**Background**
Laboratories that measure trace elements with plasma spectrometers run long series of liquid samples. Feeding them by hand ties up an operator and brings in contamination. They need a benchtop autosampler with a sample tray, which takes liquid from open tubes and rinses its probe between samples. We expect to sell 1,000 a year.

**Goals**
- Hold four standard racks, 246 x 104 x 64 mm, and ten 50 mL conical tubes (30 mm diameter, 115 mm high): about 5.5 kg in all.
- Reach every tube whose centre is 10 mm or more inside a rack's edge, down to 8 mm above the surface the rack stands on.
- Carry a probe and tubing of up to 50 g.
- Go from any tube to any other, lifting and lowering included, in 3 s.
- Place the probe tip within 2 mm.
- Rinse at least 115 mm of the probe, and renew the rinse liquid within a minute.
- Stop before the probe presses on an obstacle with more than 5 N.

**Constraints**
- Bench space 650 mm wide and 700 mm deep, rear fittings included; 1,000 mm clear height. The power supply may lie apart.
- At most 15 kg, so that one person can carry it.
- 24 V DC, 80 W, from 100 to 240 V mains.
- One USB, two nine-pin serial and one 15-pin auxiliary socket.
- Dilute acids and their vapours are always present. No bare metal may face open tubes. A 1 L spill must be held and be easy to remove.
- Cost matters moderately: this is a mid-priced instrument.
- The maker has a general instrument shop for machining, sheet metal, printing and assembly. Outside suppliers do castings, mouldings, extrusions, formed plastics, coatings, springs and circuit boards.

## Design

**What the tray asks of the probe**

Four racks side by side and a row of ten standards behind them set the working field. The probe needs 440 mm across and 300 mm front to back. Its tip must come down to 28 mm above the bench, which is 5.4 mm over the rack seat.

The top of the stroke follows from the rinse station. If the station stood on the tray, its hoses would have to come off with every spill. So it hangs from the front panel with its lower end at 78 mm, and the tray slides out beneath. Its well is filled to 228 mm and the probe dips to 98 mm, which rinses 130 mm. The station ends at 242 mm and the raised tip stands at 248 mm, so the vertical stroke is 220 mm. With the probe up, the other two axes can home in any order.

**One arm from behind the tray**

A moving tray would need 300 mm of free bench beyond a machine about 540 mm deep, or 840 mm against the 700 allowed. A bridge over the tray needs covered rails on both sides. With the 545 mm tray opening and about 40 mm for each rail, that takes 625 of the 650 mm, and it puts guides beside the acid.

I choose a cantilever arm through a slot in a rear housing. The shafts, motors and main board stay behind a panel. The price is overhang, and a slot that stays open to vapour.

**Shafts that carry the overhang**

The carriage runs on two 16 mm stainless shafts, 86 mm apart, with two polymer bushes on the rear shaft and one on the front. With the tower (3.5 N) fully out and the arm and its screw weighing 4.8 N, the overhang puts (3.5 x 455 + 4.8 x 272) / 86 = 34 N on the front shaft. The carriage's own weight makes it about 38 N, and the rear shaft is pulled up with about 21 N. Over 514 mm, with ends taken as free to tilt, the tip sinks about 1.3 mm. Shafts of 12 mm would let it sink 4.2 mm, most of the clearance over the rack seat.

A 0.55 N m stepper drives a 10 x 25 screw through a 1:1 belt. At a third of holding torque and 70% efficiency it gives 2π x 0.18 x 0.7 / 0.025 = 32 N. Bush friction at 0.2 takes about 12 N, and moving 1.7 kg at 3.3 m/s² takes 6 N. In line with the screw, the 48 mm motor would stand some 20 mm through the housing's side. It therefore lies inside the right end plate, below the carriage's path.

**An arm that resists twist**

The tower stands 33 mm beside the arm's axis and 348 mm above it, so twist matters more than bending. The arm is a 25 x 50 mm aluminium extrusion. Its upper chamber holds the screw and must be slotted along the top. With that chamber alone, 1 N at the tower's top would move the lowered tip 3.3 mm. A closed cell below it, with 2 mm walls, gives GJ/L = 26,000 x 8,700 / 340, or about 670 N m/rad, and the tip moves 0.13 mm.

The faces are hard anodised and PTFE coated. An acetal slider wraps them. The Y motor's own shaft is the 8 x 24 screw, so there is no coupling. Its 0.26 N m gives about 15 N for a 0.36 kg slider and tower.

**Lifting the probe without a motor over the samples**

A small motor on the tower would be simple, but it brings metal and live leads over open tubes. I put the Z motor in the rear wall instead. It turns a rotor that pushes a 1.6 mm PEEK rod through a lined sleeve to the tower. At a 50 mm radius the stroke takes 252 degrees.

- **Force:** half of 0.65 N m gives 6.5 N at the rotor. Sliding on PTFE (friction 0.075) round about 440 degrees passes on 56%, so 3.6 N reaches the probe. The 50 g payload needs 0.5 N.
- **Buckling:** a free 220 mm length of rod buckles at about 0.24 N with pinned ends. It therefore runs in a slit 6 x 4 mm tube bonded into a corner of the tower.
- **Tower:** a stock 25 mm phenolic tube, light and free of metal.

**Feeling a collision**

When the probe meets something, the sleeve pulls on its guide block. The block is a lever, 100 mm from pivot to rod and 25 mm to a spring. The spring is pressed in by 4 mm at about 1 N/mm, which holds the block down with 1 N at the rod; its own weight adds a little. After 2 degrees a blade breaks a light beam, at an estimated 1.6 N. Another 3.25 degrees leave 5.7 mm for the motor to stop in.

**A metal box under moulded covers**

Two 8 mm aluminium end plates hold the shafts. A folded 2 mm chassis and a 2 mm rear panel close them into a box. Four of the eight feet are screwed to the chassis corners, so the housing's weight does not bend the plastic base.

At 1,000 a year, moulds pay for the large visible covers and the standards holder. Base, rim, shell and front panel are PC-ABS. The shell's sides have 0.6 degrees of draft; the rim's rear ends and the sides of the gap in the base's rear wall, where mould halves shut along the pull, lean 3.5 degrees. The shallow PP tray is vacuum formed. Frame and slide parts are cut or milled, which needs no moulds.

**Liquids, leads and bought parts**

A two-channel peristaltic pump outside the rear wall fills the rinse well from below and empties the drain well. Its hoses drop straight down, run below all sockets and cross the housing in a closed duct. An apron on the front panel drips into the tray. A bulkhead and weep holes deal with what passes beside it.

The Y motor and Y switch leads run through an energy chain. The main board lies on the chassis floor under a splash shield. Motors, screws, pump, bearings, bushes, switches, probe and desk supply are bought.

The power switch sits at the rear, out of quick reach, and the cross drive can push with up to 97 N. So a latching stop button stands on the housing's right side, where no hand has to pass the arm. Its contact holds a relay on the main board, which cuts the 24 V to all four motor drivers when the button is pressed or its lead breaks. The lead runs under the shell's roof to the LED board and goes on in that board's lead, so the shell still lifts off with a single lead. The button's hole lies across the mould's pull and is drilled after moulding. Once the button is released, the controller waits for a new start and homes first.

**Building and opening it**

The carriage is built first, threaded on the shafts and closed between the end plates. Chassis and front panel follow, and the frame goes down into the base. The rear panel arrives with Z drive and pump fitted. The shell follows, held by four screws reached through the rear panel. For service it lifts off while the motors stay in place, but the drive rod, its sleeve and the sample tube, which arch over it, must first be released at the rear. Rinse station, tray, standards holder and tower come last.

**Check against the brief**

- Racks and standards: met. Reach: missed by 0.6 mm at worst. Two places have no slack. The last standard stands exactly at the end of the cross travel, 2 mm before the buffer. The front row has 1 mm to spare when the rack is centred in its recess and none when it is pushed fully forward. The sag also tilts the lowered tip back by 204 x 0.003 = 0.6 mm, so Y must use 1 of the 2 mm before its buffer.
- Load of 5.5 kg: not shown; the base's bending and creep between its feet are to be worked out.
- Depth: met, 5.4 mm over the rack seat against 8, less about 1.3 mm of sag in front.
- Payload: met, 3.6 N against 0.5 N.
- 3 s between tubes: 440/330 + 2 x 220/476 = 2.3 s plus ramps; to be tested.
- Tip within 2 mm: to be tested. Slider play gives about ±0.3 mm at the lowered tip; the play of the carriage's bushes and the probe's straightness add to it.
- Rinse: length met, 130 mm against 115. One filling, 36 mL at 80 mL/min, takes 27 s; how much old liquid stays mixed in is to be tested.
- 5 N limit: to be tested downward, missed sideways. The sleeve's bending may shift the 1.6 N by about 0.45 N. Only the downward stroke is watched; the other two axes have no collision sensor. Before they lose steps they can push with up to 2π x 0.55 x 0.7 / 0.025 = 97 N and 2π x 0.26 x 0.7 / 0.024 = 48 N, so the controller runs them only while the Z home switch shows the probe up. The tip then passes 248 - 242 = 6 mm over the rinse station, the tallest thing at the tray. Anything taller, such as a hand, is still pushed with more than 5 N, stop button or not. This stays open: the tower needs a mount that yields and trips a switch below 5 N.
- Bench space: width met at 599 of 650 mm with the stop button. Depth is about 590 of 700 mm at home, leads apart; the loop's rearward bulge elsewhere is to be tested.
- Height: met. The loop stands at 870 mm at home. With the tower close to the guide block it rises further, but about 1,000 mm of sleeve between ends at 251 and 644 mm keeps it below (1,000 + 251 + 644) / 2 = 948 mm.
- Mass: the parts' volumes add up to roughly 14 kg with supply, about 1 kg under the limit; to be weighed.
- Supply: it gives 24 V x 3.3 A = 79 W from 100 to 240 V. The draw isn't shown; it must be added up and stay under the 2.5 A fuse.
- Sockets: met, one USB, two nine-pin, one 15-pin.
- Spill: holding met. The tray holds about 1.4 L even if the racks are counted as solid. Lifting it out, tilted 4.5 degrees with 1 L in, is to be tested.
- Acids and vapour: not shown. Nitric and hydrochloric acid attack acetal and nylon; all parts of these two on the arm and tower need PVDF or PEEK instead.
- No bare metal facing tubes: met on the outer faces and in the panel's slot, where the heads of the arm's root screws face the tray and wear plastic caps; missed behind the slot. From a front tube at x = -320 and about 100 mm high, the view over the slot's sill reaches the Y motor's plate at 257 + 55 x 157 / 350 = 282 mm, and the bare head of that motor's upper screw stands there at 303 to 308 mm. From tubes farther right, that motor's bare aluminium end caps show beside the plate. Caps and tightened screw must be lacquered. The stainless screw under the arm's top slot and the rod's terminal inside the tower need watching for corrosion.
- Cost: not costed.

Weak spots, which stay open:
- The steppers have no encoders, so lost steps show only at the next homing; X and Y need encoders.
- Z has no brake and relies on friction and motor detent; their hold without power is to be measured.
- The stop button acts on a single relay. If its contact welds, only the power switch stops the motors. A second relay in series must be added.
- The slider's play cannot be adjusted for wear; its life needs an endurance run.
- With no racks in, an estimated 6 N at the standards' tops tips tray and holder toward the housing. At that force the tilt ends at about 6 degrees, where the tray's floor meets the base's ribs, 4 mm below it and 40 mm behind the tipping edge; the liquid in a tube then rises 1.5 mm at the wall. A catch in front must hold the tray down.

The lock on sideways moves belongs to the controller's program and has no shape in the model that follows. No instrument is released without it.

design.py (build123d, millimetres) builds the pieces and their assembly, and ends with product, the parts list, where each made piece names the folder of its shop programs. Its other words: bodies: what moves as one, the first standing still; joins: how the copies of a body hold; joints: a tree, each at 0 in the pose drawn; stops: copies that meet at the end of a range; couples: gears, screws, belts and cables; springs: their two ends; cables: drawn only; order: each copy with the way it comes from, and how far; show: about six seconds of the product at work; beside: lies by the product; carries: the load of its use; yearly: how many are made in a year; spec: the ratings, loads, sizes and flows of such a product; drives: what moves each axis; tools: tool points with their payload; unit: two parts of one bought reducer or screw. Part 1 of 3:

FILE: design.py
"""Benchtop three-axis autosampler. x runs from the tray to the rear wall, y to the operator's left, z up."""
import functools
import math

from build123d import *


# ---- housing and base
WIDTH, HEIGHT, DEPTH = 580, 400, 155  # the housing; its front rim is x = 0
FRONT = -387  # front of the base, at the height of the seam
RIM_FRONT, RIM_REAR = FRONT + 4.3, 22.8  # the land on the rim's front edge; its ends, just short of the front panel
UNDER, RIM, SEAM = 10, 46, 56  # underside, top of the base's rim, seam of base and shell
WALL, SHELL_WALL = 3, 3.5
REVEAL = 1  # a shadow groove in the shell's lower edge marks the seam
DRAFT = 0.6  # degrees
SLOPE = math.tan(math.radians(DRAFT))
SHUT_OFF = 3.5  # degrees, of the edges along which a mould's halves shut on each other
SHUT_SLOPE = math.tan(math.radians(SHUT_OFF))
ROOT_R = WALL / 2  # where two moulded walls meet
SHELL_R, LIP = 42, 5.5  # top corners; width of the front rim
BASE_R, BASE_REAR_R, BASE_EDGE_R = 42, 9, 8
TUCK_FRONT, TUCK_SIDE, TUCK_REAR = 16, 7, 2  # how far the base's sides lean in
NOTCH = (-207, -179, -113, -92)  # finger notch: top, floor, floor, top
NOTCH_Z = 22
WELL = (-364, 19.5, -272.5, 272.5, 22)  # the rim's opening for the tray
BED = 20  # top of the ribs and bosses that carry tray and chassis
RIB = 1.8
BULKHEAD = (27, 29.4, 40)  # behind the front panel, it keeps spills out of the housing: from x, to x, top
WEEP_X, WEEP_D = 14, 5  # what passes the tray leaves by a hole in each bay just before the bulkhead
REAR_GAP, REAR_SILL = 272, 28  # where the base's rear wall is cut down: half the width at the sill, and the sill
FRONT_FEET = [(-265, y) for y in (-258, 258)]
FOOT_SEAT = 2.8  # from a foot's top to its steel washer
FRAME_FEET = [(x, y) for x in (44, 134) for y in (-243, 243)]  # screwed to the chassis's corners, so that the housing's weight doesn't bend the base

PANEL_X, PANEL_BACK = 23, 31  # face of the recessed front panel; its bosses' ends
RECESS = (-265, 265, -50, 375, 20)  # the bevel's inner edge
PANEL = (-283, 283, 34, 388, 30)
APRON_HALF, APRON_ROOT, APRON_EDGE, APRON_LIP = 264, 67, (5, 53), (1, 50)  # it drips into the tray; edge: x, z; lip: width, z
SLOT = (-237, 261, 257, 321, 4)  # for the arm, which lands on its sill when it is leant on
SLOT_FLARE = 6
TUBE_PORT = (207, 259, 70, 131, 3)
BROW = (-229, 229, 354, 396, 6)
BAND, BAND_T = (-222, 222, 361, 392, 3), 1.5
LED_WINDOW = (-110, 110, 371, 381, 4)
LED_BOARD = (260, 22, 376, 10)  # length, width, height, x of its face
LED_SCREWS = (-122, 122)
LED_PORT = (100, 367, 24)  # notch for the LED board's plug: y, z, width
COVER_SCREWS = [(y, z) for y in (-277.5, 277.5) for z in (100, 335)]
COVER_PILOT, DRIVER_HOLE = (2.9, 10.5, 2.6), 8  # the screws are reached through the rear panel
STOP, STOP_D, STOP_HOLE, STOP_DEEP = (80, 290), 16, 16.4, 25  # the stop button in the shell's right side: x and z, thread, drilled hole, depth under its collar
STOP_OUT, STOP_IN = (-SLOPE, -1, 0), (SLOPE, 1, 0)  # along its axis, square to the drafted wall
STOP_CLIP_YS = (-160, -10)  # two clips hold its lead under the shell's roof

# ---- tray, standards, rinse station
TRAY_GAP, TRAY_FLANGE, TRAY_T, TRAY_THINNING = 1, 7, 2.6, 0.9  # the steep walls are drawn thinner
TRAY_FLOOR, TRAY_DIP = 26.6, 4  # top of the floor; depth of its recesses
RACK = (248, 106)  # takes a standard rack of 246 x 104
RACK_X, RACK_Y, RACK_PITCH, RACKS = -207, 146, 114, 4
TRAY_FEET = FRONT_FEET + [(RACK_X, RACK_Y - k * RACK_PITCH) for k in (0.5, 2.5)]  # two of them bear the racks
END_LUG, SIDE_LUG, LUG_OFF, LUG_TOP = 4.5, 12, 3.7, 23  # lugs in the base locate the tray by its recesses
POCKETS, POCKET_PITCH, POCKET_X, POCKET_Y = 10, 42, -54, 131
POCKET_D, POCKET_BORE = 38.2, 32.2  # takes a 50 mL conical tube of 30
POCKET_FLOOR, POCKET_TOP, POCKET_SLIT = 51, 113, 6
PLINTH = (POCKET_X - 16, POCKET_X + 16, -228, 112, 6)
PLINTH_WALL, PLINTH_DRAIN = 2, (24, 10)  # gaps let spills out: width, height
SOCKET_LENGTH, PEG_HIGH, PEG_R = 47, 19, 4  # a socket in each end of the plinth drops over a peg of the tray, and jams on it when the holder is pushed
PEG_PLAY, PEG_END_PLAY, PEG_SLOPE, PEG_LEAD_IN = 0.3, 1.2, 0.025, 0.8
RINSE, RINSE_R, RINSE_Z = 46, 9, (78, 242)  # it ends under the raised probe; the tray slides out below its lower end
RINSE_WELL, RINSE_PITCH, RINSE_SILL, RINSE_FLOOR, RINSE_CUP = 18, 21, 236, 88, 40
WEIR = (10, 8)  # between the wells: width, depth
RINSE_POSTS, POST_BODY, POST_D, POST_IN = (125, 205), 14, 10, 12
POST_PEG = POST_D - 0.1
POST_GROOVE, LATCH_X, LATCH_LENGTH = (7.6, 4.15), 7.5, 20  # a thumbscrew locks in a peg's groove: diameter, width; from the shoulder; the screw
BARB_Z = 96

# ---- arm and tower, as they stand at home
ARM_Y, ARM_Z, ARM_W, ARM_H = 226, 284, 25, 50
TUBE_WALL, TUBE_R, TUBE_PLAY = 2, 2, 0.5  # screws draw a tube against two faces of its spigot; the play lies at the other two
ARM_SKIM, ARM_STOCK_R = 0.5, 3.5  # the arm's four faces are skimmed to size
ARM_CHAMBER, ARM_VOID_R = 34, 0.5  # height of the slotted chamber for the screw; the closed cell under it takes the tower's twist
LEAD_IN = 0.5  # chamfer of seats and spigots
ARM_TIP, ARM_ROOT, PLUG_T = -346, 52, 3
PROBE_X, PROBE_Y = -37, 193
TOWER, TOWER_FOOT, TOWER_TOP, CAP_T = 25, 332, 632, 16
END_CHAMFER = 1.5  # round the tower's top and the arm's tip
RINSE_Y = PROBE_Y - RINSE_PITCH / 2
X_TRAVEL, Y_TRAVEL, Z_TRAVEL, OVERRUN = 440, 300, 220, 2
Y_BEHIND = 16  # travel behind the rinse well
RINSE_DIP, STANDARD_DIP = 150, 198  # the full stroke is for the racks; the controller stops the probe at these depths in rinse well and standards
BRICK, BRICK_SEAM = (195, 270, -338, -188, 42), 0.8

# ---- frame
SHEET, BEND_R = 2, 2
CHASSIS_HALF, CHASSIS_EAR, CHASSIS_TOP, CHASSIS_REAR = 276, 283, 352, 148
ARM_WINDOW = (-241, 262, 244, 324, 3)
DUCT, DUCT_WALL, DUCT_PLAY, DUCT_SPOUT = (205, 261, 68, 133, 3), 2, 0.6, 4  # it drips clear of the rear panel
PLATE_T, PLATE_TOP, LEFT_IN, RIGHT_IN = 8, 350, 263, -251  # end plates and their inner faces
PLATE_FRONT, PLATE_REAR, PLATE_FOOT = PANEL_BACK + SHEET, DEPTH - SHEET, BED + SHEET
PLATE_YS = (LEFT_IN + PLATE_T / 2, RIGHT_IN - PLATE_T / 2)
FRONT_ROW, FLOOR_ROW, REAR_ROW = (45, 185, 338), (55, 130), (66, 200, 338)  # M4 in the plates' edges
LOW_WINDOW, MID_WINDOW, TOP_WINDOW = (55, 131, 45, 132, 10), (55, 131, 148, 196, 10), (55, 131, 268, 332, 10)
SHIELD_Z, SHIELD_T, SHIELD_Y, SHIELD_LIP, SHIELD_REAR = 140, 3, (-180, 165), 170, 150
SHIELD_SCREWS = [(y, 161) for y in (-160, -10, 140)]
SHIELD_HOLES, SHIELD_HOLE = [(62, 122), (132, 122), (132, -112)], 18  # for the leads, clear of the board; the rear two are open notches
BOARD_AT, BOARD_SIZE, BOARD_T = (103.7, 5, 34), (98, 200), 1.6
BOARD_HOLES = [(-44, -94), (-44, -2), (-44, 94), (37, -94), (37, 94), (37, 62), (37, -22)]
PORTS = {"USB": (76, 14, 13), "HOST": (40, 33, 14), "ACCESSORY": (0, 33, 14), "AUX": (-48, 41, 14)}  # y on the board, cut-out
SUB_D_BACK, SUB_D_HOLES = 9.1, {"HOST": 25, "ACCESSORY": 25, "AUX": 33.3}  # fixing holes of the D-sub sockets
PLUGS = {"X": (-42, -62), "PUMP": (-42, -22), "Z": (-42, 18), "Y": (-42, 58), "POWER": (8, -92), "LED": (22, 74),
         "X HOME": (-28, 93), "Y HOME": (-13, 93), "Z HOME": (2, 93), "CRASH": (17, 93)}  # sockets on the board
JACK, ROCKER = (120, 66), (150, 66)  # y, z on the rear panel, far from the pump and over its hoses
GROMMETS, GROMMET_HOLE = [(136, 160), (-140, 180)], 12.7
LEAD_CLIP, SHELL_CLIP = (4, 52, 300), (3.5, 50, 349)  # for the LED board's lead: size, and x and z on the left plate or in the shell
LEAD_LOOP = (76, 115)  # between these clips it hangs in a loop: x of the rear leg, and the lowest z
HOSE_CLIP, HOSE_CLIP_YS, HOSE_Z = 10, (-110, 186), 23  # two P-clips keep the hoses below all sockets and vents
CLIP_BAND, CLIP_REACH = 1.2, 8  # thickness of a clip; its screw lies so far from its bore
VENT, VENT_ROWS = (4, 26), ((-60, 72, 14), (-150, 358, 26))  # slot; first y, z and count of each row
VENT_PITCH = 12

# ---- X axis
SHAFT_D, SHAFT_SEAT, GUIDE_Z, FRONT_SHAFT, MAIN_SHAFT, SCREW_X = 16, 3, 232, 48, 134, 98
SHAFT_GROUND = SHAFT_D - 0.04
X_SCREW_D, X_LEAD = 10, 25
CARRIAGE = (35, 72, 122, 147)  # front, the waist's ends, rear
CARRIAGE_HALF, WAIST_HALF, CARRIAGE_T = 31, 23, 28
CARRIAGE_TOP, CARRIAGE_UNDER = GUIDE_Z + CARRIAGE_T / 2, GUIDE_Z - CARRIAGE_T / 2
BUSH_OD, BUSH_FLANGE, BUSH_LENGTH = 18, 24, 17
X_NUT_D, X_NUT_HOLES, X_NUT_FLANGE = 20, 14, 5
BEARING, BEARING_LIP = (8, 22, 7), 19  # 608; bore of the shoulders that hold its outer ring
CAP_HOLES = 16
BELT_TEETH, PULLEY_TEETH, BELT_PITCH = 79, 20, 2
X_MOTOR_Z = GUIDE_Z - (BELT_TEETH - PULLEY_TEETH) * BELT_PITCH / 2
NEMA, NEMA_HOLES, NEMA_PILOT, NEMA_SHAFT, MOTOR_SHAFT = 42.3, 31, 22, 24, 5  # NEMA 17 flange
FLAG_T, SWITCH_T = 1.5, 6  # the beam of an optical switch lies in the middle of its thickness
X_SENSOR = (106, CARRIAGE_UNDER - FLAG_T / 2)
CHAIN_X, CHAIN_MOVING, CHAIN_HOLES = 62, 18, 6  # the moving end's y is from the arm
CHAIN_FIXED = ARM_Y + CHAIN_MOVING - X_TRAVEL / 2  # in the middle of the travel

# ---- Y axis; y and z from the arm's axis
Y_SCREW_D, Y_LEAD = 8, 24
Y_RISE = ARM_H / 2 - TUBE_WALL - ARM_CHAMBER / 2  # the screw lies in the middle of its chamber
SPIGOT_X, PLATE_X, MOTOR_X = 20, 88, 92.5  # the mount: tip of its spigot, both faces of its motor plate
MOUNT_HALF, MOUNT_TOP, FOOT_T = 25, 28, 9
FOOT_SCREWS = [(x, y) for x in (67, 81) for y in (-18.5, 18.5)]
DOWELS, DOWEL, DOWEL_IN, DOWEL_SLIP = [(74, y) for _, y in FOOT_SCREWS[:2]], (4, 16), 8, 4.02  # they square the arm to the shafts
ROOT_SCREWS, ROOT_SIDE_Z = (27, 45), -5  # two from above and two from the right
Y_MOTOR_SCREWS = [(s * NEMA_HOLES / 2, s * NEMA_HOLES / 2 + Y_RISE) for s in (-1, 1)]
SCREW_ROOM, NUT_ROOM = 10, (15, 22)  # bores for the screw, and for the nut with its depth
ARM_SLOT, ARM_SLOT_END, PLUG_IN, PLUG_PIN_LENGTH = 8, 13, 9, 20
PLUG_INSET, PLUG_PIN_SUNK = 0.8, 1  # the slider runs over the plug's flange and set screw, so both lie below the arm's faces
Y_BUFFER, BUFFER_SEAT = (15, 9, 4), (14.2, 2)  # rubber washer; the recess in the plug that grips it
NUT_BLOCK, Y_NUT_D, Y_NUT_HOLES, Y_NUT_FLANGE = (-46, -8), 14, 12, 5.9
SHOULDER, NUT_FLOAT = (4, 6), 0.5  # the nut floats on two shoulder screws, and finds the screw's axis
THUMBS = (-41, -23)
PLAY, RUN_GAP = 0.05, 0.15  # the slider runs on the arm's top and right side; the gap at the other two; the arm's coat takes 0.04 of each
COVER_T = 8
SLIDER_X, SLIDER_Z, SLIDER_SIDE = (-62, -10), (-33, 33), -17
BLOCK_HALF, BLOCK_UNDER, BLOCK_CHAMFER, KNOB_Z = 17, -22, 8, 28  # the tower's foot
COVER_Y = ARM_W / 2 + RUN_GAP
COVER_HOLES = [(x, z) for x in (-54, -18) for z in (-29, 29)]
Y_SENSOR = (COVER_Y + COVER_T + FLAG_T / 2, CARRIAGE_TOP - ARM_Z + FOOT_T / 2)

# ---- Z axis
TOWER_SPIGOT, CAP_IN, PIN_Y = 22, 10, 6.5
Z_SLIDER_H, Z_PLAY, TOWER_SLOT = 28, 0.3, 7
Z_SLIDER_TOP = TOWER_TOP - CAP_T - CAP_IN - OVERRUN
Z_SLIDER_Z, LOCK_UP = Z_SLIDER_TOP - Z_SLIDER_H / 2, 7  # the slider's middle; the probe's screw lies above it
CABLE_OFF, CABLE_WAY = (7.4, -7.4), 2  # the drive cable, from the probe's axis; its holes
CABLE_GUIDE, CABLE_SLIT = (6, 4), 1.2  # a slit tube, bonded in a corner of the tower, keeps the pushed cable from buckling
CORNER_R = 3.4  # the room that slider and spigots leave for it
FERRULE, FERRULE_TAB, FERRULE_SCREW = (3.2, 8), (0.6, 7), (5, -4)  # barrel; tab through the slit; y and z of its screw
PROBE_D, PROBE_TIP = 3, 248  # raised, it clears all that stands on the tray
GUIDE_D, GUIDE_BORE, GUIDE_EYE, GUIDE_LAND = 12, 8, 3.4, 1  # only a thin eye steadies the wet probe
GUIDE_UNDER, GUIDE_IN = PROBE_TIP + 3, 60
GUIDE_LENGTH = ARM_Z + BLOCK_UNDER + GUIDE_IN - GUIDE_UNDER
# the drive on the rear wall: u along y and v along z from the rotor's axis, w out from the wall
ROTOR_Y, ROTOR_Z, CABLE_R, CABLE_D, CABLE_W = 42, 170, 50, 1.6, 6.5
ROTOR_R, DISC_R, DISC_W = CABLE_R + 0.6, 64, 17
# The rotor sits on an aluminium hub, whose blind bore stops on the end of the motor's shaft; two set screws bear on the shaft's flat.
HUB_D, HUB_PLAY, HUB_W, HUB_STOP = 24, 0.04, (5, 25), NEMA_SHAFT - SHEET
HUB_SET_W, HUB_SET, HUB_FLAT = (11.5, 17.5), (4, 8), 2  # the set screws: places, size; the flat, from the axis
HUB_CIRCLE, HUB_ANGLES, HUB_PIN_ANGLE = 8, (30, 150, 270), 210  # three screws hold the rotor, and a dowel drives it
HUB_PIN, HUB_PIN_IN, HUB_PIN_SLIP = (3, 10), 5, 3.02
CLAMP_R, CLAMP_ANGLE, CLAMP_HOLE, CLAMP_MOUTH, NOTCH_R = 46, 112, (1.8, 14), 7, 39.4  # the cable's end is pinched in a chord hole, which starts in a notch of the drum
SHROUD_R, GUARD_ANGLE = ROTOR_R + 0.6, 105  # the shroud holds the pushed cable in its groove from the clamp to the exit
LINER, LINER_FROM, LINER_TO = (9.7, 2.5), 96, 38  # PTFE guide strip to ISO 10766, on which it slides; its first angle and last v
SHROUD_T, SHROUD_HALF, SHROUD_UNDER, HORN_TOP, HORN_DEEP, HORN_END = 22, 80, -70, 47, 20, -215
SHROUD_SCREWS = [(-71, -61), (71, -61), (-72, 8), (72, -22), (-190, 37)]
HOME_SENSOR, CRASH_SENSOR = 74.5, -206.5
# The guide block is a long lever, so that the sleeve's bending hardly shifts the 1.6 N at which its blade breaks the beam.
PIVOT, BLOCK_TAIL, BLADE = (-150, HORN_TOP + 9), -183, (-196, 5, 4)  # blade: its tip's u, height over the horn and depth
BLOCK_GAP, CRASH_TILT = 3, 5.25  # the tail closes this gap; the beam breaks at 2 degrees, and the rest lets the motor stop
SPRING_U, SPRING_W, SPRING = -175, 9, (6, 0.6, 12)  # outside, wire, fitted length
SPRING_FREE, SPRING_COILS, PIVOT_D, PIVOT_LENGTH = 16, 7, 7, 18.2
PUMP_Y, PUMP_Z = -205, 120
PUMP_SCREWS = [(u, v) for u in (-26, 26) for v in (-30, 44)]

# ---- holes for ISO metric screws; a tapped hole is (size, depth of thread)
PITCH, CLEAR = {3: 0.5, 4: 0.7, 5: 0.8, 6: 1.0}, {3: 3.4, 4: 4.5, 5: 5.5}
CLINCH_HOLE, STANDOFF_HOLE = 5.4, 4.2
EDGE_TAP, POST_TAP, SHAFT_TAP, SLEEVE_TAP, SMALL_TAP = (4, 12), (4, 12), (5, 13), (6, 9.5), (3, 7)
FOOT_TAP, ROOT_TAP, THUMB_TAP, NUT_TAP, CHAIN_TAP, COVER_TAP = (4, 8.5), (4, 9.5), (4, 9), (3, 9), (3, 9.5), (3, 9)
HUB_TAP, FERRULE_TAP, CLAMP_TAP, CLAMP_DRILL = (3, 8), (3, 9), (3, 11.5), 12.3  # the clamp's hole stops at the far wall of the chord hole, which backs the cable
ROOT_DRILL, THUMB_DRILL = 14, 16  # the holes over the Y screw open into its way
PLUG_TAP = (3, 7.5)
PLUG_PIN, TIP_BEARING, INDEX_D = 3.1, 5.1, 3  # for the plug's set screw, the Y screw's tip and the Z home beam


# ======================================================================== helpers
def grown(rect, by):
    """A rounded rectangle (u0, u1, v0, v1, r), offset outward."""
    u0, u1, v0, v1, r = rect
    return (u0 - by, u1 + by, v0 - by, v1 + by, max(r + by, 0.5) if r else 0)


def about(u, v, wide, high, r=0):
    return (u - wide / 2, u + wide / 2, v - high / 2, v + high / 2, r)


def shape(rect):
    """The sketch of a rounded rectangle."""
    u0, u1, v0, v1, r = rect
    with BuildSketch() as sketch:
        with Locations(((u0 + u1) / 2, (v0 + v1) / 2)):
            RectangleRounded(u1 - u0, v1 - v0, r) if r else Rectangle(u1 - u0, v1 - v0)
    return sketch.sketch


def prism(plane, rect, start, end):
    """A rounded rectangle, extruded between two offsets of a plane."""
    with BuildPart() as block:
        with BuildSketch(plane.offset(start)):
            add(shape(rect))
        extrude(amount=end - start)
    return block.part


def tapered(plane, near, start, far, end):
    """A ruled loft from one rounded rectangle to another."""
    with BuildPart() as block:
        for rect, at in ((near, start), (far, end)):
            with BuildSketch(plane.offset(at)):
                add(shape(rect))
        loft(ruled=True)
    return block.part


def drafted(plane, rect, start, end, slope=SLOPE):
    """A rounded rectangle that narrows on its way from start to end."""
    return tapered(plane, rect, start, grown(rect, -abs(end - start) * slope), end)


def rod(at, way, d, length, d_end=None):
    """A cylinder or cone from a point along a direction."""
    plane = Plane(origin=at, z_dir=way)
    return Solid.make_cone(d / 2, d_end / 2, length, plane) if d_end else Solid.make_cylinder(d / 2, length, plane)


def slab(x0, x1, y0, y1, z0, z1):
    return Solid.make_box(x1 - x0, y1 - y0, z1 - z0, Plane(origin=(x0, y0, z0)))


def turned(points):
    """A solid of revolution about z through (radius, z) points."""
    with BuildPart() as body:
        with BuildSketch(Plane.XZ):
            Polygon(*points, align=None)
        revolve(axis=Axis.Z)
    return body.part


def sleeve(outer, bore, length):
    return turned([(bore / 2, 0), (outer / 2, 0), (outer / 2, length), (bore / 2, length)])


def stand(at, way=(0, 0, 1), x=None):
    """The place of a piece whose z axis points that way."""
    return Plane(origin=at, z_dir=way, x_dir=x).location


X, Y, Z = (1, 0, 0), (0, 1, 0), (0, 0, 1)
NX, NY, NZ = (-1, 0, 0), (0, -1, 0), (0, 0, -1)
ZX = Plane(origin=(0, 0, 0), x_dir=Z, z_dir=Y)  # sketches in (z, x), offsets along y
CUT = Mode.SUBTRACT


# ======================================================================== covers and base
def seam_z(x):
    return SEAM + (DEPTH / 2 - x) * SLOPE


@functools.cache
def tub(inset=0.0):
    """The base's outer body, or the room inside it, up to just over the seam."""
    top = SEAM + 4
    with BuildPart() as body:
        for z in (UNDER + inset, top):
            lean = (SEAM - z) / (SEAM - UNDER)
            with BuildSketch(Plane.XY.offset(z)) as plan:
                half = WIDTH / 2 - TUCK_SIDE * lean - inset
                add(shape((FRONT + TUCK_FRONT * lean + inset * 1.06, DEPTH - TUCK_REAR * lean - inset, -half, half, 0)))
                fillet(plan.vertices().group_by(Axis.X)[0], BASE_R - inset - TUCK_SIDE * lean)
                fillet(plan.vertices().group_by(Axis.X)[-1], BASE_REAR_R - inset)
        loft(ruled=True)
        fillet(body.edges().group_by(Axis.Z)[0], BASE_EDGE_R - inset)
    return body.part


@functools.cache
def below_rim(down=0.0):
    """All that lies under the rim's top face, which dips at the finger notches and rises to the seam."""
    a, b, c, d = NOTCH
    line = [(FRONT - 60, RIM), (a, RIM), (b, NOTCH_Z), (c, NOTCH_Z), (d, RIM), (-11, RIM), (-3, SEAM), (DEPTH + 60, SEAM)]
    with BuildPart() as body:
        with BuildSketch(Plane.XZ) as side:
            Polygon((FRONT - 60, -60), *line, (DEPTH + 60, -60), align=None)
            fillet([v for v in side.vertices() if FRONT < v.X < 0], 7)
            if down:
                offset(amount=-down, kind=Kind.INTERSECTION)
        extrude(amount=WIDTH / 2 + 60, both=True)
    return body.part


def rear_gap(by=0.0, end=DEPTH + 10):
    """The cut in the base's rear wall, which widens upward; by grows it into the wall."""
    plan = (DEPTH - 12, end, -REAR_GAP - by, REAR_GAP + by, 0)
    return drafted(Plane.XY, plan, REAR_SILL - by, SEAM + 5, -SHUT_SLOPE)


def rack_places():
    return [(RACK_X, RACK_Y - k * RACK_PITCH) for k in range(RACKS)]


@functools.cache
def make_base():
    floor = UNDER + WALL
    with BuildPart() as ribs:
        for _, y in rack_places():
            add(drafted(Plane.XY, (FRONT, BULKHEAD[0] + 1, y - RIB / 2, y + RIB / 2, 0), floor - 1, BED, 0.02))
        for x in (RACK_X - 95, RACK_X, RACK_X + 105, POCKET_X, 90):
            add(drafted(Plane.XY, (x - RIB / 2, x + RIB / 2, -WELL[3] + 30, WELL[3] - 30, 0), floor - 1, BED, 0.02))
        for s, (x, y) in ((1, rack_places()[0]), (-1, rack_places()[-1])):
            ends = [about(x + side * (RACK[0] / 2 + LUG_OFF + END_LUG / 2), y, END_LUG, RIB) for side in (-1, 1)]
            for lug in ends + [about(x, y + s * (RACK[1] / 2 + LUG_OFF + SIDE_LUG / 2), RIB, SIDE_LUG)]:
                add(drafted(Plane.XY, lug, floor - 1, LUG_TOP, 0.02))
        add(slab(FRONT - 5, WELL[0] + 6, -WIDTH, WIDTH, 0, SEAM), mode=CUT)
    with BuildPart() as base:
        add(tub())
        add(tub(WALL), mode=CUT)
        add(tub(WALL / 2) & drafted(Plane.XY, (BULKHEAD[0], BULKHEAD[1], -WIDTH, WIDTH, 0), floor - 1, BULKHEAD[2]))
        fillet([e for e in base.edges(Select.NEW) if e.center().Z < BULKHEAD[2] - 1], ROOT_R)
        add(slab(FRONT - 5, PANEL_X, -WIDTH, WIDTH, UNDER + 5, SEAM + 10) - below_rim(WALL), mode=CUT)  # the rim sits here
        with BuildSketch(Plane.XZ):  # the shell sits here
            Polygon((PANEL_X, seam_z(PANEL_X)), (DEPTH + 5, seam_z(DEPTH + 5)), (DEPTH + 5, SEAM + 10), (PANEL_X, SEAM + 10), align=None)
        extrude(amount=WIDTH, both=True, mode=CUT)
        add(rear_gap(), mode=CUT)
        add(ribs.part)
        for x, y in FRAME_FEET + TRAY_FEET:
            bore = 2.8 if (x, y) in TRAY_FEET else CLEAR[4]
            add(rod((x, y, floor - 1), Z, bore + 5, BED - floor + 1, bore + 4.6))
            add(rod((x, y, UNDER), Z, bore, BED - UNDER), mode=CUT)
        for k in range(RACKS + 1):
            add(rod((WEEP_X, RACK_Y + (0.5 - k) * RACK_PITCH, UNDER), Z, WEEP_D, WALL), mode=CUT)
    return base.part


def rim_wall(inset=0.0):
    """The room inside the rim's inner wall, open to the rear."""
    x0, _, y0, y1, r = WELL
    return drafted(Plane.XY, grown((x0, DEPTH, y0, y1, r), inset + (SEAM + 4 - RIM) * SLOPE), SEAM + 4, UNDER)


def behind_rim(by=0.0):
    """All that lies behind the rim's two ends, which rake forward toward the skirt's foot; by grows it into the rim."""
    with BuildPart() as body:
        with BuildSketch(Plane.XZ):
            low, high = [(RIM_REAR - by + (z - SEAM) * SHUT_SLOPE, z) for z in (0, 2 * SEAM)]
            Polygon(low, (DEPTH + 90, low[1]), (DEPTH + 90, high[1]), high, align=None)
        extrude(amount=WIDTH, both=True)
    return body.part


@functools.cache
def make_base_rim():
    x0, _, y0, y1, r = WELL
    with BuildPart() as rim:
        add(tub() & below_rim())
        add(below_rim(WALL), mode=CUT)
        with BuildPart(mode=Mode.PRIVATE) as wall:
            add(drafted(Plane.XY, grown((x0, DEPTH / 2, y0, y1, r), 2.6), SEAM + 4, UNDER + WALL + 1, 0.025))
            add(below_rim(WALL / 2), mode=Mode.INTERSECT)
        add(wall.part)
        fillet(rim.edges(Select.NEW), ROOT_R)
        add(rim_wall(), mode=CUT)
        add(behind_rim(), mode=CUT)
        add(slab(FRONT - 5, RIM_FRONT, -WIDTH, WIDTH, 0, SEAM + 9), mode=CUT)
    return rim.part


def shell_body(inset=0.0, start=0.0, end=DEPTH):
    """The housing's outer body, or the room inside it; both run on below the seam."""
    return drafted(Plane.YZ, grown((-WIDTH / 2, WIDTH / 2, -60, HEIGHT, SHELL_R), -inset + (end - DEPTH) * SLOPE), end, start)


def shell_recess(by=0.0, end=PANEL_X):
    """The bevelled hollow in the housing's front, less the brow; by grows it into the wall."""
    mouth = grown((-WIDTH / 2, WIDTH / 2, -60, HEIGHT, SHELL_R), -LIP - DEPTH * SLOPE)
    lean = (mouth[1] - RECESS[1]) / PANEL_X
    section = lambda x: grown(mouth[:4] + (RECESS[4] + lean * PANEL_X,), by * math.hypot(1, lean) - lean * x)
    brow = grown(BROW[:3] + (HEIGHT + 30, BROW[4]), -by)
    return tapered(Plane.YZ, section(-1), -1, section(end), end) - tapered(Plane.YZ, grown(brow, -0.1), -2, grown(brow, 1.2), PANEL_X + 2)


def shell_room():
    return shell_body(SHELL_WALL, 4, DEPTH + 1) - shell_recess(WALL)


def stop_axis(deep=0.0):
    """A point on the stop button's axis, so deep inside the shell's right face."""
    return (STOP[0] + deep * SLOPE, (DEPTH - STOP[0]) * SLOPE - WIDTH / 2 + deep, STOP[1])


def below_seam(up=0.0, past=5):
    front, back = -past, DEPTH + past
    with BuildPart() as body:
        with BuildSketch(Plane.XZ):
            Polygon((front, seam_z(front) + up), (back, seam_z(back) + up), (back, -99), (front, -99), align=None)
        extrude(amount=WIDTH, both=True)
    return body.part


@functools.cache
def make_shell():
    _, wide, z, face = LED_BOARD
    with BuildPart() as shell:
        add(shell_body())
        fillet(shell.edges().group_by(Axis.X)[0], 3)
        add(shell_room(), mode=CUT)
        add(shell_recess(end=PANEL_X + 1), mode=CUT)
        for y, z_boss in COVER_SCREWS:
            add(rod((PANEL_X, y, z_boss), NX, 7, PANEL_X - 3, 7.5) - shell_recess(WALL / 2))
            add(rod((PANEL_X, y, z_boss), NX, *COVER_PILOT), mode=CUT)
        for y in LED_SCREWS:
            add(rod((face, y, z), NX, 5, face - 3, 5.4))
            add(rod((face, y, z), NX, 1.8, 6), mode=CUT)
        add(prism(Plane.YZ, grown(BAND, 0.2), 0, BAND_T), mode=CUT)
        add(prism(Plane.YZ, LED_WINDOW, 0, 5), mode=CUT)
        add(rod(stop_axis(-1), STOP_IN, STOP_HOLE, SHELL_WALL + 2), mode=CUT)
        add(below_seam(), mode=CUT)
        add(below_seam(REVEAL) - shell_body(REVEAL, -6, DEPTH + 6), mode=CUT)
    return shell.part


def panel_bosses():
    return COVER_SCREWS + [(RINSE_Y, z) for z in RINSE_POSTS]


APRON_RISE = (APRON_ROOT - APRON_EDGE[1]) / (PANEL_X - APRON_EDGE[0])
APRON_TOP = APRON_ROOT + 2  # its rounded root has run out into the panel here


def apron_under(x):
    """The height of the apron's underside."""
    return APRON_LIP[1] + (x - APRON_EDGE[0] - APRON_LIP[0]) * APRON_RISE


def apron():
    (x, z), (lip, under), back = APRON_EDGE, APRON_LIP, PANEL_X + WALL
    with BuildPart() as ramp:
        with BuildSketch(Plane.XZ) as side:
            Polygon((PANEL_X, APRON_TOP), (PANEL_X, APRON_ROOT), (x, z), (x, under), (x + lip, under), (back, apron_under(back)), (back, APRON_TOP), align=None)
            for face, r in ((PANEL_X, ROOT_R), (back, ROOT_R + WALL)):
                fillet(min((v for v in side.vertices() if abs(v.X - face) < 0.01), key=lambda v: v.Y), r)
        extrude(amount=APRON_HALF, both=True)
        add(drafted(Plane.YZ, (-APRON_HALF, APRON_HALF, 0, HEIGHT, 0), back, 0, SHUT_SLOPE), mode=Mode.INTERSECT)
    return ramp.part


@functools.cache
def make_front_panel():
    back = PANEL_X + WALL
    flare = lambda x: SLOT_FLARE * (PANEL_BACK - 1 - x) / (PANEL_BACK - 1 - PANEL_X)
    with BuildPart() as panel:
        add(prism(Plane.YZ, PANEL, PANEL_X, back))
        add(prism(Plane.YZ, (*PANEL[:3], HEIGHT / 2, 2), PANEL_X, back))
        add(drafted(Plane.YZ, (-APRON_HALF, APRON_HALF, 0, APRON_TOP - 1, 0), back, PANEL_X, SHUT_SLOPE), mode=CUT)
        add(apron())
        add(tapered(Plane.YZ, grown(SLOT, flare(back - 1) + 3.4), back - 1, grown(SLOT, 2.4), PANEL_BACK - 1))
        add(tapered(Plane.YZ, grown(SLOT, SLOT_FLARE), PANEL_X, SLOT, PANEL_BACK - 1), mode=CUT)
        for z in (150, 215, 342):  # ribs that lean on the chassis
            add(drafted(Plane.YZ, (-235, 165, z - RIB / 2, z + RIB / 2, 0), back - 1, PANEL_BACK, 0.02))
        for y, z in panel_bosses():
            add(rod((back - 1, y, z), X, 9.4, PANEL_BACK - back + 1, 9))
            add(rod((PANEL_X, y, z), X, CLEAR[4], PANEL_BACK - PANEL_X), mode=CUT)
        add(prism(Plane.YZ, TUBE_PORT, PANEL_X, back), mode=CUT)
        y, z, wide = LED_PORT
        add(prism(Plane.YZ, (y - wide / 2, y + wide / 2, z - 8, HEIGHT, 5), PANEL_X, back), mode=CUT)
    return panel.part


def make_display_band():
    with BuildPart() as band:
        add(prism(Plane.XY, about(0, 0, BAND[1] - BAND[0], BAND[3] - BAND[2], BAND[4]), 0, BAND_T))
    return band.part


# ======================================================================== tray, standards, rinse station
TRAY_EDGE = grown(WELL, -TRAY_GAP)
PLINTH_ROOM = grown(PLINTH, -PLINTH_WALL)


def plinth_sockets():
    x0, x1, y0, y1, r = PLINTH_ROOM
    return [(x0, x1, y0, y0 + SOCKET_LENGTH, r), (x0, x1, y1 - SOCKET_LENGTH, y1, r)]


def tray_peg(socket, by):
    """The peg for a socket; by shrinks it to its hollow underside."""
    (x0, x1, y0, y1, r), foot = socket, TRAY_FLOOR - TRAY_DIP - by
    plan = (x0 + PEG_PLAY, x1 - PEG_PLAY, y0 + PEG_END_PLAY, y1 - PEG_END_PLAY, r + PEG_R)
    with BuildPart() as peg:
        add(drafted(Plane.XY, grown(plan, by * (PEG_SLOPE - 1)), foot, foot + PEG_HIGH, PEG_SLOPE))
        fillet(peg.edges().group_by(Axis.Z)[-1], PEG_R - by)
    return peg.part


@functools.cache
def tray_hollow(by=0.0):
    """What the tray holds, up to its flange; by grows it to the tray's underside."""
    mouth = grown(TRAY_EDGE, -TRAY_FLANGE - 3)
    top, floor = RIM - by, TRAY_FLOOR - by
    with BuildPart() as hollow:
        add(drafted(Plane.XY, grown(mouth, by * TRAY_THINNING), top, floor, 0.09))
        fillet(hollow.edges().group_by(Axis.Z)[0], 3 + by)
        add(prism(Plane.XY, grown(TRAY_EDGE, 12), top, RIM + 5))
        fillet([e for e in hollow.edges() if abs(e.center().Z - top) < 0.01 and abs(e.center().Y) < TRAY_EDGE[3] and TRAY_EDGE[0] < e.center().X < TRAY_EDGE[1]], 4 - by)
        for seat in [about(x, y, *RACK, 5) for x, y in rack_places()] + [grown(PLINTH, 0.8)]:
            add(tapered(Plane.XY, grown(seat, by * 0.62), floor - TRAY_DIP, grown(seat, by * TRAY_THINNING + 2.25), floor + 0.5))
        for socket in plinth_sockets():
            add(tray_peg(socket, by), mode=CUT)
        fillet(hollow.edges().group_by(Axis.Z)[0], 1 + by)
    return hollow.part


@functools.cache
def make_spill_tray():
    with BuildPart() as tray:
        add(tray_hollow(TRAY_T))
        add(prism(Plane.XY, TRAY_EDGE, 0, RIM), mode=Mode.INTERSECT)
        add(tray_hollow(), mode=CUT)
    return tray.part


def pocket_places():
    return [(POCKET_X, POCKET_Y - k * POCKET_PITCH) for k in range(POCKETS)]


@functools.cache
def make_standards_holder():
    foot, deck, tall = TRAY_FLOOR - TRAY_DIP, POCKET_FLOOR - WALL, POCKET_TOP - POCKET_FLOOR
    first, last = pocket_places()[0][1], pocket_places()[-1][1]
    with BuildPart() as holder:
        add(prism(Plane.XY, (POCKET_X - 20, POCKET_X + 20, last - 20, first + 20, 19.8), deck, POCKET_FLOOR))
        add(drafted(Plane.XY, grown(PLINTH, 0.3), deck, foot))
        x0, x1, y0, y1, _ = PLINTH_ROOM
        add(drafted(Plane.XY, (x0, x1, y0 + SOCKET_LENGTH + RIB, y1 - SOCKET_LENGTH - RIB, 1), foot, deck), mode=CUT)
        for socket in plinth_sockets():
            add(drafted(Plane.XY, socket, foot, deck, PEG_SLOPE), mode=CUT)
            add(drafted(Plane.XY, grown(socket, PEG_LEAD_IN), foot, foot + 2 * PEG_LEAD_IN, 0.6), mode=CUT)
        for x, y in pocket_places()[2:-2]:
            add(drafted(Plane.XY, about(x, y, POCKET_D, PLINTH_DRAIN[0]), foot, foot + PLINTH_DRAIN[1], 0.05), mode=CUT)
        add(drafted(Plane.XY, (POCKET_X - 1.5, POCKET_X + 1.5, last, first, 0), POCKET_FLOOR, POCKET_TOP))
        for x, y in pocket_places():
            add(rod((x, y, POCKET_FLOOR), Z, POCKET_D, tall, POCKET_D - 2 * tall * SLOPE))
        for x, y in pocket_places():
            add(rod((x, y, POCKET_FLOOR), Z, POCKET_BORE, tall, POCKET_BORE + 2 * tall * SLOPE), mode=CUT)
            add(drafted(Plane.XY, (x - POCKET_D, x, y - POCKET_SLIT / 2 - 0.6, y + POCKET_SLIT / 2 + 0.6, 0), POCKET_TOP + 1, POCKET_FLOOR), mode=CUT)
            add(rod((x, y, deck), Z, 14, WALL), mode=CUT)  # the tube's cone stands in this hole
    return holder.part


def rinse_wells():
    """y of the rinse well and of the drain well, from the station's axis."""
    return (RINSE_PITCH / 2, -RINSE_PITCH / 2)


def make_rinse_station():
    low, top = RINSE_Z
    with BuildPart() as station:
        add(prism(Plane.XY, about(0, 0, RINSE, RINSE, RINSE_R), low, top))
        add(rod((0, 0, top), NZ, RINSE_CUP, top - RINSE_SILL), mode=CUT)
        add(rod((0, 0, RINSE_SILL), NZ, *WEIR), mode=CUT)
        for y in rinse_wells():
            add(bored((0, y, RINSE_SILL), NZ, RINSE_WELL, RINSE_SILL - RINSE_FLOOR), mode=CUT)
            add(rod((RINSE / 2, y, BARB_Z), NX, 5, RINSE / 2), mode=CUT)
        for z in RINSE_POSTS:
            add(seat((RINSE / 2, 0, z), NX, POST_D, POST_IN + 1), mode=CUT)
        add(rod((RINSE / 2 - LATCH_X, 0, RINSE_POSTS[1]), Y, 4, RINSE / 2), mode=CUT)
    return station.part


POST_LENGTH = PANEL_X - PROBE_X - RINSE / 2


def make_rinse_post():
    r, tip = POST_PEG / 2, POST_LENGTH + POST_IN
    with BuildPart() as post:
        add(turned([(0, 0), (POST_BODY / 2, 0), (POST_BODY / 2, POST_LENGTH), (r, POST_LENGTH), (r, tip - 1), (r - 1, tip), (0, tip)]))
        add(Pos(0, 0, POST_LENGTH + LATCH_X - POST_GROOVE[1] / 2) * sleeve(POST_BODY, *POST_GROOVE), mode=CUT)
        add(tapped((0, 0, 0), Z, *POST_TAP), mode=CUT)
    return post.part


# ======================================================================== frame
def bored(at, way, d, depth):
    """A blind hole that ends in the drill's point."""
    return stand(at, way) * turned([(0, 0), (d / 2, 0), (d / 2, depth), (0, depth + 0.3 * d)])


def seat(at, way, d, depth):
    """A flat-bottomed bore with a lead-in."""
    return stand(at, way) * turned([(0, 0), (d / 2 + LEAD_IN, 0), (d / 2, LEAD_IN), (d / 2, depth), (0, depth)])


def spigot(plane, plan, root, tip):
    """A sketch, extruded with a lead-in at its tip."""
    with BuildPart() as plug:
        with BuildSketch(plane.offset(root)):
            add(plan)
        extrude(amount=tip - root)
        chamfer(plug.faces().sort_by(Axis(plane.origin, plane.z_dir))[-1 if tip > root else 0].edges(), LEAD_IN)
    return plug.part


def drill_depth(size, depth):
    return depth + 3 * PITCH[size]


def tapped(at, way, size, depth):
    """A blind tapped hole: the thread, and the tap drill's hole below it."""
    core, deep = (size - PITCH[size]) / 2, drill_depth(size, depth)
    return stand(at, way) * turned([(0, 0), (size / 2, 0), (size / 2, depth), (core, depth), (core, deep), (0, deep + 0.6 * core)])


def bend(plane, corner, toward, t, r, start, end):
    """A quarter ring of sheet about a point of a plane; toward gives the signs of its quadrant."""
    with BuildPart() as ring:
        with BuildSketch(plane.offset(start)):
            with Locations(corner):
                Circle(r + t)
                Circle(r, mode=CUT)
            with Locations((corner[0] + toward[0] * (r + t), corner[1] + toward[1] * (r + t))):
                Rectangle(2 * (r + t), 2 * (r + t), mode=Mode.INTERSECT)
        extrude(amount=end - start)
    return ring.part


def board_holes():
    return [(BOARD_AT[0] + x, BOARD_AT[1] + y) for x, y in BOARD_HOLES]


def make_chassis():
    knee_x, knee_z = PLATE_FRONT + BEND_R, PLATE_FOOT + BEND_R
    with BuildPart() as chassis:
        with BuildSketch(Plane.XY.offset(BED)):
            add(shape((knee_x, CHASSIS_REAR, -CHASSIS_HALF, CHASSIS_HALF, 0)))
            for places, d in ((FRAME_FEET, CLINCH_HOLE), (board_holes(), STANDOFF_HOLE), ([(x, y) for x in FLOOR_ROW for y in PLATE_YS], CLEAR[4])):
                with Locations(*places):
                    Circle(d / 2, mode=CUT)
        extrude(amount=SHEET)
        with BuildSketch(Plane.YZ.offset(PANEL_BACK)):
            add(shape((-CHASSIS_HALF, CHASSIS_HALF, knee_z, 90, 0)))
            add(shape((-CHASSIS_EAR, CHASSIS_EAR, 60, CHASSIS_TOP, 3)))
            add(shape(ARM_WINDOW), mode=CUT)
            add(shape(grown(DUCT, DUCT_PLAY)), mode=CUT)
            for places, d in ((SHIELD_SCREWS, CLINCH_HOLE), (panel_bosses() + [(y, z) for y in PLATE_YS for z in FRONT_ROW], CLEAR[4])):
                with Locations(*places):
                    Circle(d / 2, mode=CUT)
        extrude(amount=SHEET)
        add(bend(ZX, (knee_z, knee_x), (-1, -1), SHEET, BEND_R, -CHASSIS_HALF, CHASSIS_HALF))
    return chassis.part


REAR_HALF, REAR_TOP = WIDTH / 2 - SHELL_WALL - 0.5, HEIGHT - SHELL_WALL - 0.5
LIP_HALF, LIP_DEEP = 230, 17
Z_MOTOR_SCREWS = [(ROTOR_Y + s * NEMA_HOLES / 2, ROTOR_Z + s * NEMA_HOLES / 2) for s in (-1, 1)]
HOSE_CLIP_SCREWS = [(y, HOSE_Z + HOSE_CLIP / 2 + CLIP_REACH) for y in HOSE_CLIP_YS]
LEAD_CLIP_SCREW = (LEAD_CLIP[1] - LEAD_CLIP[0] / 2 - CLIP_REACH, LEAD_CLIP[2])


def rear_nuts():
    return [(ROTOR_Y + u, ROTOR_Z + v) for u, v in SHROUD_SCREWS + [PIVOT]] + [(PUMP_Y + u, PUMP_Z + v) for u, v in PUMP_SCREWS] + HOSE_CLIP_SCREWS


def make_rear_panel():
    knee_x, knee_z = PLATE_REAR - BEND_R, REAR_TOP - SHEET - BEND_R
    with BuildPart() as panel:
        with BuildSketch(Plane.YZ.offset(PLATE_REAR)) as wall:
            add(shape((-REAR_HALF, REAR_HALF, SEAM, REAR_TOP, 0)))
            fillet(wall.vertices().group_by(Axis.Y)[-1], SHELL_R - SHELL_WALL)
            side = [(REAR_GAP - 0.5 + (z - REAR_SILL) * SHUT_SLOPE, z) for z in (REAR_SILL + 0.5, SEAM + 9)]  # its tongue fills the gap in the base
            Polygon(*side, *[(-y, z) for y, z in reversed(side)], align=None)
            fillet(wall.vertices().group_by(Axis.Y)[0], 2)
            add(shape((-LIP_HALF - 3, LIP_HALF + 3, knee_z, HEIGHT, 0)), mode=CUT)
            for s in (-1, 1):  # bend reliefs
                add(shape(about(s * (LIP_HALF + 1.5), knee_z, 3, 6, 1.4)), mode=CUT)
            add(shape(grown(DUCT, DUCT_PLAY)), mode=CUT)
            add(shape(about(PUMP_Y, PUMP_Z, 45, 45, 2)), mode=CUT)
            add(shape(about(*ROCKER, 19.4, 13)), mode=CUT)
            for y, wide, high in PORTS.values():  # USB type B, two DE-9, DA-15
                add(shape(about(BOARD_AT[1] + y, BOARD_AT[2] + BOARD_T + high / 2 - 0.6, wide, high, 1)), mode=CUT)
            for y, z, count in VENT_ROWS:
                with Locations(*[(y + k * VENT_PITCH, z) for k in range(count)]):
                    SlotOverall(VENT[1], VENT[0], rotation=90, mode=CUT)
            for places, d in ((rear_nuts(), CLINCH_HOLE), ([(y, z) for y in PLATE_YS for z in REAR_ROW], CLEAR[4]), (Z_MOTOR_SCREWS, CLEAR[3]),
                              ([(ROTOR_Y, ROTOR_Z)], NEMA_PILOT + 0.2), ([JACK], 12.2), (GROMMETS, GROMMET_HOLE), (COVER_SCREWS, DRIVER_HOLE)):
                with Locations(*places):
                    Circle(d / 2, mode=CUT)
        extrude(amount=SHEET)
        add(bend(ZX, (knee_z, knee_x), (1, 1), SHEET, BEND_R, -LIP_HALF, LIP_HALF))
        add(slab(DEPTH - LIP_DEEP, knee_x, -LIP_HALF, LIP_HALF, REAR_TOP - SHEET, REAR_TOP))
    return panel.part


def plate_outline(windows):
    """An end plate's blank, sketched in (x, z)."""
    with BuildSketch() as blank:
        Polygon((PLATE_FRONT + 4, PLATE_FOOT), (PLATE_REAR - 8, PLATE_FOOT), (PLATE_REAR, PLATE_FOOT + 14), (PLATE_REAR, PLATE_TOP),
                (PLATE_FRONT, PLATE_TOP), (PLATE_FRONT, PLATE_FOOT + 4), align=None)
        for window in (LOW_WINDOW, *windows, TOP_WINDOW):
            add(shape(window), mode=CUT)
    return blank.sketch


def plate_edge_holes():
    """Mouth and direction of the M4 holes in an end plate's edges."""
    middle = PLATE_T / 2
    return ([((PLATE_FRONT, z, middle), X) for z in FRONT_ROW] + [((x, PLATE_FOOT, middle), Y) for x in FLOOR_ROW]
            + [((PLATE_REAR, z, middle), NX) for z in REAR_ROW])


def x_motor_screws():
    return [(SCREW_X + a * NEMA_HOLES / 2, X_MOTOR_Z + b * NEMA_HOLES / 2) for a in (-1, 1) for b in (-1, 1)]


CAP_SCREWS = [(SCREW_X, GUIDE_Z + s * CAP_HOLES) for s in (-1, 1)]


def end_plate(windows, inner, way):
    """What both end plates share; inner is the z of the face toward the carriage, way points into the plate."""
    with BuildPart() as plate:
        extrude(plate_outline(windows), amount=PLATE_T, dir=Z)
        for x in (FRONT_SHAFT, MAIN_SHAFT):
            add(seat((x, GUIDE_Z, inner), way, SHAFT_D, SHAFT_SEAT), mode=CUT)
            add(rod((x, GUIDE_Z, 0), Z, CLEAR[5], PLATE_T), mode=CUT)
        add(rod((SCREW_X, GUIDE_Z, 0), Z, BEARING_LIP, PLATE_T), mode=CUT)
        add(seat((SCREW_X, GUIDE_Z, PLATE_T - inner), -Vector(way), *BEARING[1:]), mode=CUT)
        for x, z in CAP_SCREWS:
            add(rod((x, z, 0), Z, 3, PLATE_T), mode=CUT)
        for at, along in plate_edge_holes():
            add(tapped(at, along, *EDGE_TAP), mode=CUT)
    return plate.part


def make_left_plate():
    with BuildPart() as plate:
        add(end_plate([MID_WINDOW], PLATE_T, NZ))
        add(rod((*X_SENSOR, 0), Z, 3, PLATE_T), mode=CUT)
        add(rod((*LEAD_CLIP_SCREW, 0), Z, 4, PLATE_T), mode=CUT)
    return plate.part


def x_motor_slots():
    """Slots by which the motor tensions the belt."""
    with BuildSketch() as slots:
        with Locations((SCREW_X, X_MOTOR_Z)):
            SlotCenterToCenter(3, NEMA_PILOT + 0.6, rotation=90)
        with Locations(*x_motor_screws()):
            SlotCenterToCenter(3, CLEAR[3], rotation=90)
    return slots.sketch


def make_right_plate():
    with BuildPart() as plate:
        add(end_plate([], 0, Z))
        extrude(x_motor_slots(), amount=PLATE_T, dir=Z, mode=CUT)
    return plate.part


def make_bearing_cap():
    with BuildPart() as cap:
        with BuildSketch():
            SlotOverall(2 * CAP_HOLES + 12, 28, rotation=90)
            Circle(BEARING_LIP / 2, mode=CUT)
            with Locations((0, -CAP_HOLES), (0, CAP_HOLES)):
                Circle(CLEAR[3] / 2, mode=CUT)
        extrude(amount=SHEET)
    return cap.part


SHAFT_LENGTH = LEFT_IN - RIGHT_IN + 2 * SHAFT_SEAT

def make_guide_shaft():
    with BuildPart() as shaft:
        add(rod((0, 0, 0), Z, SHAFT_GROUND, SHAFT_LENGTH))
        chamfer(shaft.edges().filter_by(GeomType.CIRCLE), LEAD_IN)
        add(tapped((0, 0, 0), Z, *SHAFT_TAP), mode=CUT)
        add(tapped((0, 0, SHAFT_LENGTH), NZ, *SHAFT_TAP), mode=CUT)
    return shaft.part


def chain_screws(y):
    return [(CHAIN_X, y + s * CHAIN_HOLES) for s in (-1, 1)]


def make_splash_shield():
    t, (y0, y1) = SHIELD_T, SHIELD_Y
    knee_x, knee_z = PLATE_FRONT + 2 * t, SHIELD_Z + 2 * t
    with BuildPart() as shield:
        with BuildSketch(Plane.XY.offset(SHIELD_Z)):
            add(shape((knee_x, SHIELD_REAR, y0, y1, 0)))
            for places, d in ((SHIELD_HOLES[:1], SHIELD_HOLE), (chain_screws(CHAIN_FIXED), CLEAR[3])):
                with Locations(*places):
                    Circle(d / 2, mode=CUT)
            for x, y in SHIELD_HOLES[1:]:
                with Locations((SHIELD_REAR, y)):
                    SlotCenterToCenter(2 * (SHIELD_REAR - x), SHIELD_HOLE, mode=CUT)
        extrude(amount=t)
        with BuildSketch(Plane.YZ.offset(PLATE_FRONT)):
            add(shape((y0, y1, knee_z, SHIELD_LIP, 0)))
            with Locations(*SHIELD_SCREWS):
                Circle(CLEAR[4] / 2, mode=CUT)
        extrude(amount=t)
        add(bend(ZX, (knee_z, knee_x), (-1, -1), t, t, y0, y1))
    return shield.part


DUCT_LENGTH = DEPTH + DUCT_SPOUT - PANEL_X - WALL


def box_tube(wide, high, wall, r, length):
    with BuildPart() as tube:
        with BuildSketch():
            add(shape(about(0, 0, wide, high, r)))
            add(shape(about(0, 0, wide - 2 * wall, high - 2 * wall, max(r - wall, 0))), mode=CUT)
        extrude(amount=length)
    return tube.part


def make_hose_duct():
    return box_tube(DUCT[1] - DUCT[0], DUCT[3] - DUCT[2], DUCT_WALL, DUCT[4], DUCT_LENGTH)


def make_main_board():
    with BuildPart() as board:
        with BuildSketch():
            Rectangle(*BOARD_SIZE)
            with Locations(*BOARD_HOLES, *[(BOARD_SIZE[0] / 2 - SUB_D_BACK, PORTS[port][0] + s * pitch / 2) for port, pitch in SUB_D_HOLES.items() for s in (-1, 1)]):
                Circle(1.6, mode=CUT)
        extrude(amount=BOARD_T)
    return board.part


def make_led_board():
    with BuildPart() as board:
        with BuildSketch():
            Rectangle(*LED_BOARD[:2])
            with Locations(*[(x, 0) for x in LED_SCREWS]):
                Circle(1.35, mode=CUT)
        extrude(amount=BOARD_T)
    return board.part


# ======================================================================== X carriage; origin under the arm, level with the shafts
def carriage_plan():
    front, a, b, rear = CARRIAGE
    with BuildSketch() as plan:
        add(shape((front, rear, -CARRIAGE_HALF, CARRIAGE_HALF, 2)))
        add(shape((a, b, WAIST_HALF, 60, 0)), mode=CUT)
        add(shape((a, b, -60, -WAIST_HALF, 0)), mode=CUT)
        fillet([v for v in plan.vertices() if abs(abs(v.Y) - WAIST_HALF) < 0.01], 5.5)
    return plan.sketch


X_NUT_SCREWS = [(SCREW_X + s * X_NUT_HOLES, 0) for s in (-1, 1)]


def make_x_carriage():
    half = CARRIAGE_T / 2
    with BuildPart() as carriage:
        extrude(carriage_plan(), amount=half, both=True)
        for x, y, d in ((FRONT_SHAFT, CARRIAGE_HALF, BUSH_OD), (MAIN_SHAFT, CARRIAGE_HALF, BUSH_OD), (SCREW_X, WAIST_HALF, X_NUT_D)):
            add(seat((x, -y, 0), Y, d, 2 * y), mode=CUT)
        add(seat((MAIN_SHAFT, CARRIAGE_HALF, 0), NY, BUSH_OD, 2), mode=CUT)
        for x, z in X_NUT_SCREWS:
            add(tapped((x, -WAIST_HALF, z), Y, *NUT_TAP), mode=CUT)
        for x, y in FOOT_SCREWS:
            add(tapped((x, y, half), NZ, *FOOT_TAP), mode=CUT)
        for x, y in DOWELS:
            add(seat((x, y, half), NZ, DOWEL[0], DOWEL_IN), mode=CUT)
            add(bored((x, y, half), NZ, DOWEL[0] - 0.2, DOWEL_IN + 1.5), mode=CUT)
        for x, y in chain_screws(CHAIN_MOVING):
            add(tapped((x, y, -half), Z, *CHAIN_TAP), mode=CUT)
    return carriage.part


def make_x_flag():
    with BuildPart() as flag:
        with BuildSketch():
            add(shape(about(CHAIN_X, CHAIN_MOVING, 18, 26, 2)))
            add(shape((CHAIN_X + 4, X_SENSOR[0] - 10.5, 26, LEFT_IN - ARM_Y - SWITCH_T / 2, 1)))
            with Locations(*chain_screws(CHAIN_MOVING)):
                Circle(CLEAR[3] / 2, mode=CUT)
        extrude(amount=FLAG_T)
    return flag.part


# ======================================================================== arm; origin on its axis, under the housing's front rim
BORE_W, BORE_H = ARM_W - 2 * TUBE_WALL, ARM_H - 2 * TUBE_WALL
CHAMBER = about(0, Y_RISE, BORE_W, ARM_CHAMBER, ARM_VOID_R)
CELL = (*CHAMBER[:2], -BORE_H / 2, CHAMBER[2] - TUBE_WALL, ARM_VOID_R)
MOUNT_UNDER = CARRIAGE_TOP - ARM_Z
ARM_END = ARM_TIP + PLUG_T
PLUG_SCREW = ARM_END + PLUG_IN / 2
ARM_SECTION, PLUG_SPIGOT = about(0, 0, ARM_W, ARM_H, TUBE_R), about(0, Y_RISE, BORE_W - TUBE_PLAY, ARM_CHAMBER - TUBE_PLAY, 1.5)
PLUG_FLANGE, PLUG_CHAMFER = grown(ARM_SECTION, -PLUG_INSET), END_CHAMFER - PLUG_INSET
ARM_SPIGOT = about(-TUBE_PLAY / 2, Y_RISE + TUBE_PLAY / 2, BORE_W - TUBE_PLAY, ARM_CHAMBER - TUBE_PLAY, 1.5)
ARM_STOCK = about(0, 0, ARM_W + 2 * ARM_SKIM, ARM_H + 2 * ARM_SKIM, ARM_STOCK_R)
ARM_WAY = (ARM_END - 12, ARM_SLOT_END, -ARM_SLOT / 2, ARM_SLOT / 2, ARM_SLOT / 2 - 0.01)
FOOT_FILLET, PILOT_SEAT = 3.3, (NEMA_PILOT + 0.1, 2.5)


def mount_side():
    """The mount's foot and motor plate, sketched in (z, x)."""
    with BuildSketch() as side:
        Polygon((MOUNT_UNDER, ARM_ROOT), (MOUNT_UNDER + FOOT_T, ARM_ROOT), (MOUNT_UNDER + FOOT_T, PLATE_X), (MOUNT_TOP, PLATE_X),
                (MOUNT_TOP, MOTOR_X), (MOUNT_UNDER, MOTOR_X), align=None)
        fillet([v for v in side.vertices() if abs(v.X - MOUNT_UNDER - FOOT_T) < 0.01 and abs(v.Y - PLATE_X) < 0.01], FOOT_FILLET)
    return side.sketch


def root_holes(out=0):
    """Mouth and direction of the screws that draw the arm against its spigot; out moves them through the wall."""
    return [((x, 0, BORE_H / 2 + out), NZ) for x in ROOT_SCREWS] + [((x, -BORE_W / 2 - out, ROOT_SIDE_Z), Y) for x in ROOT_SCREWS]
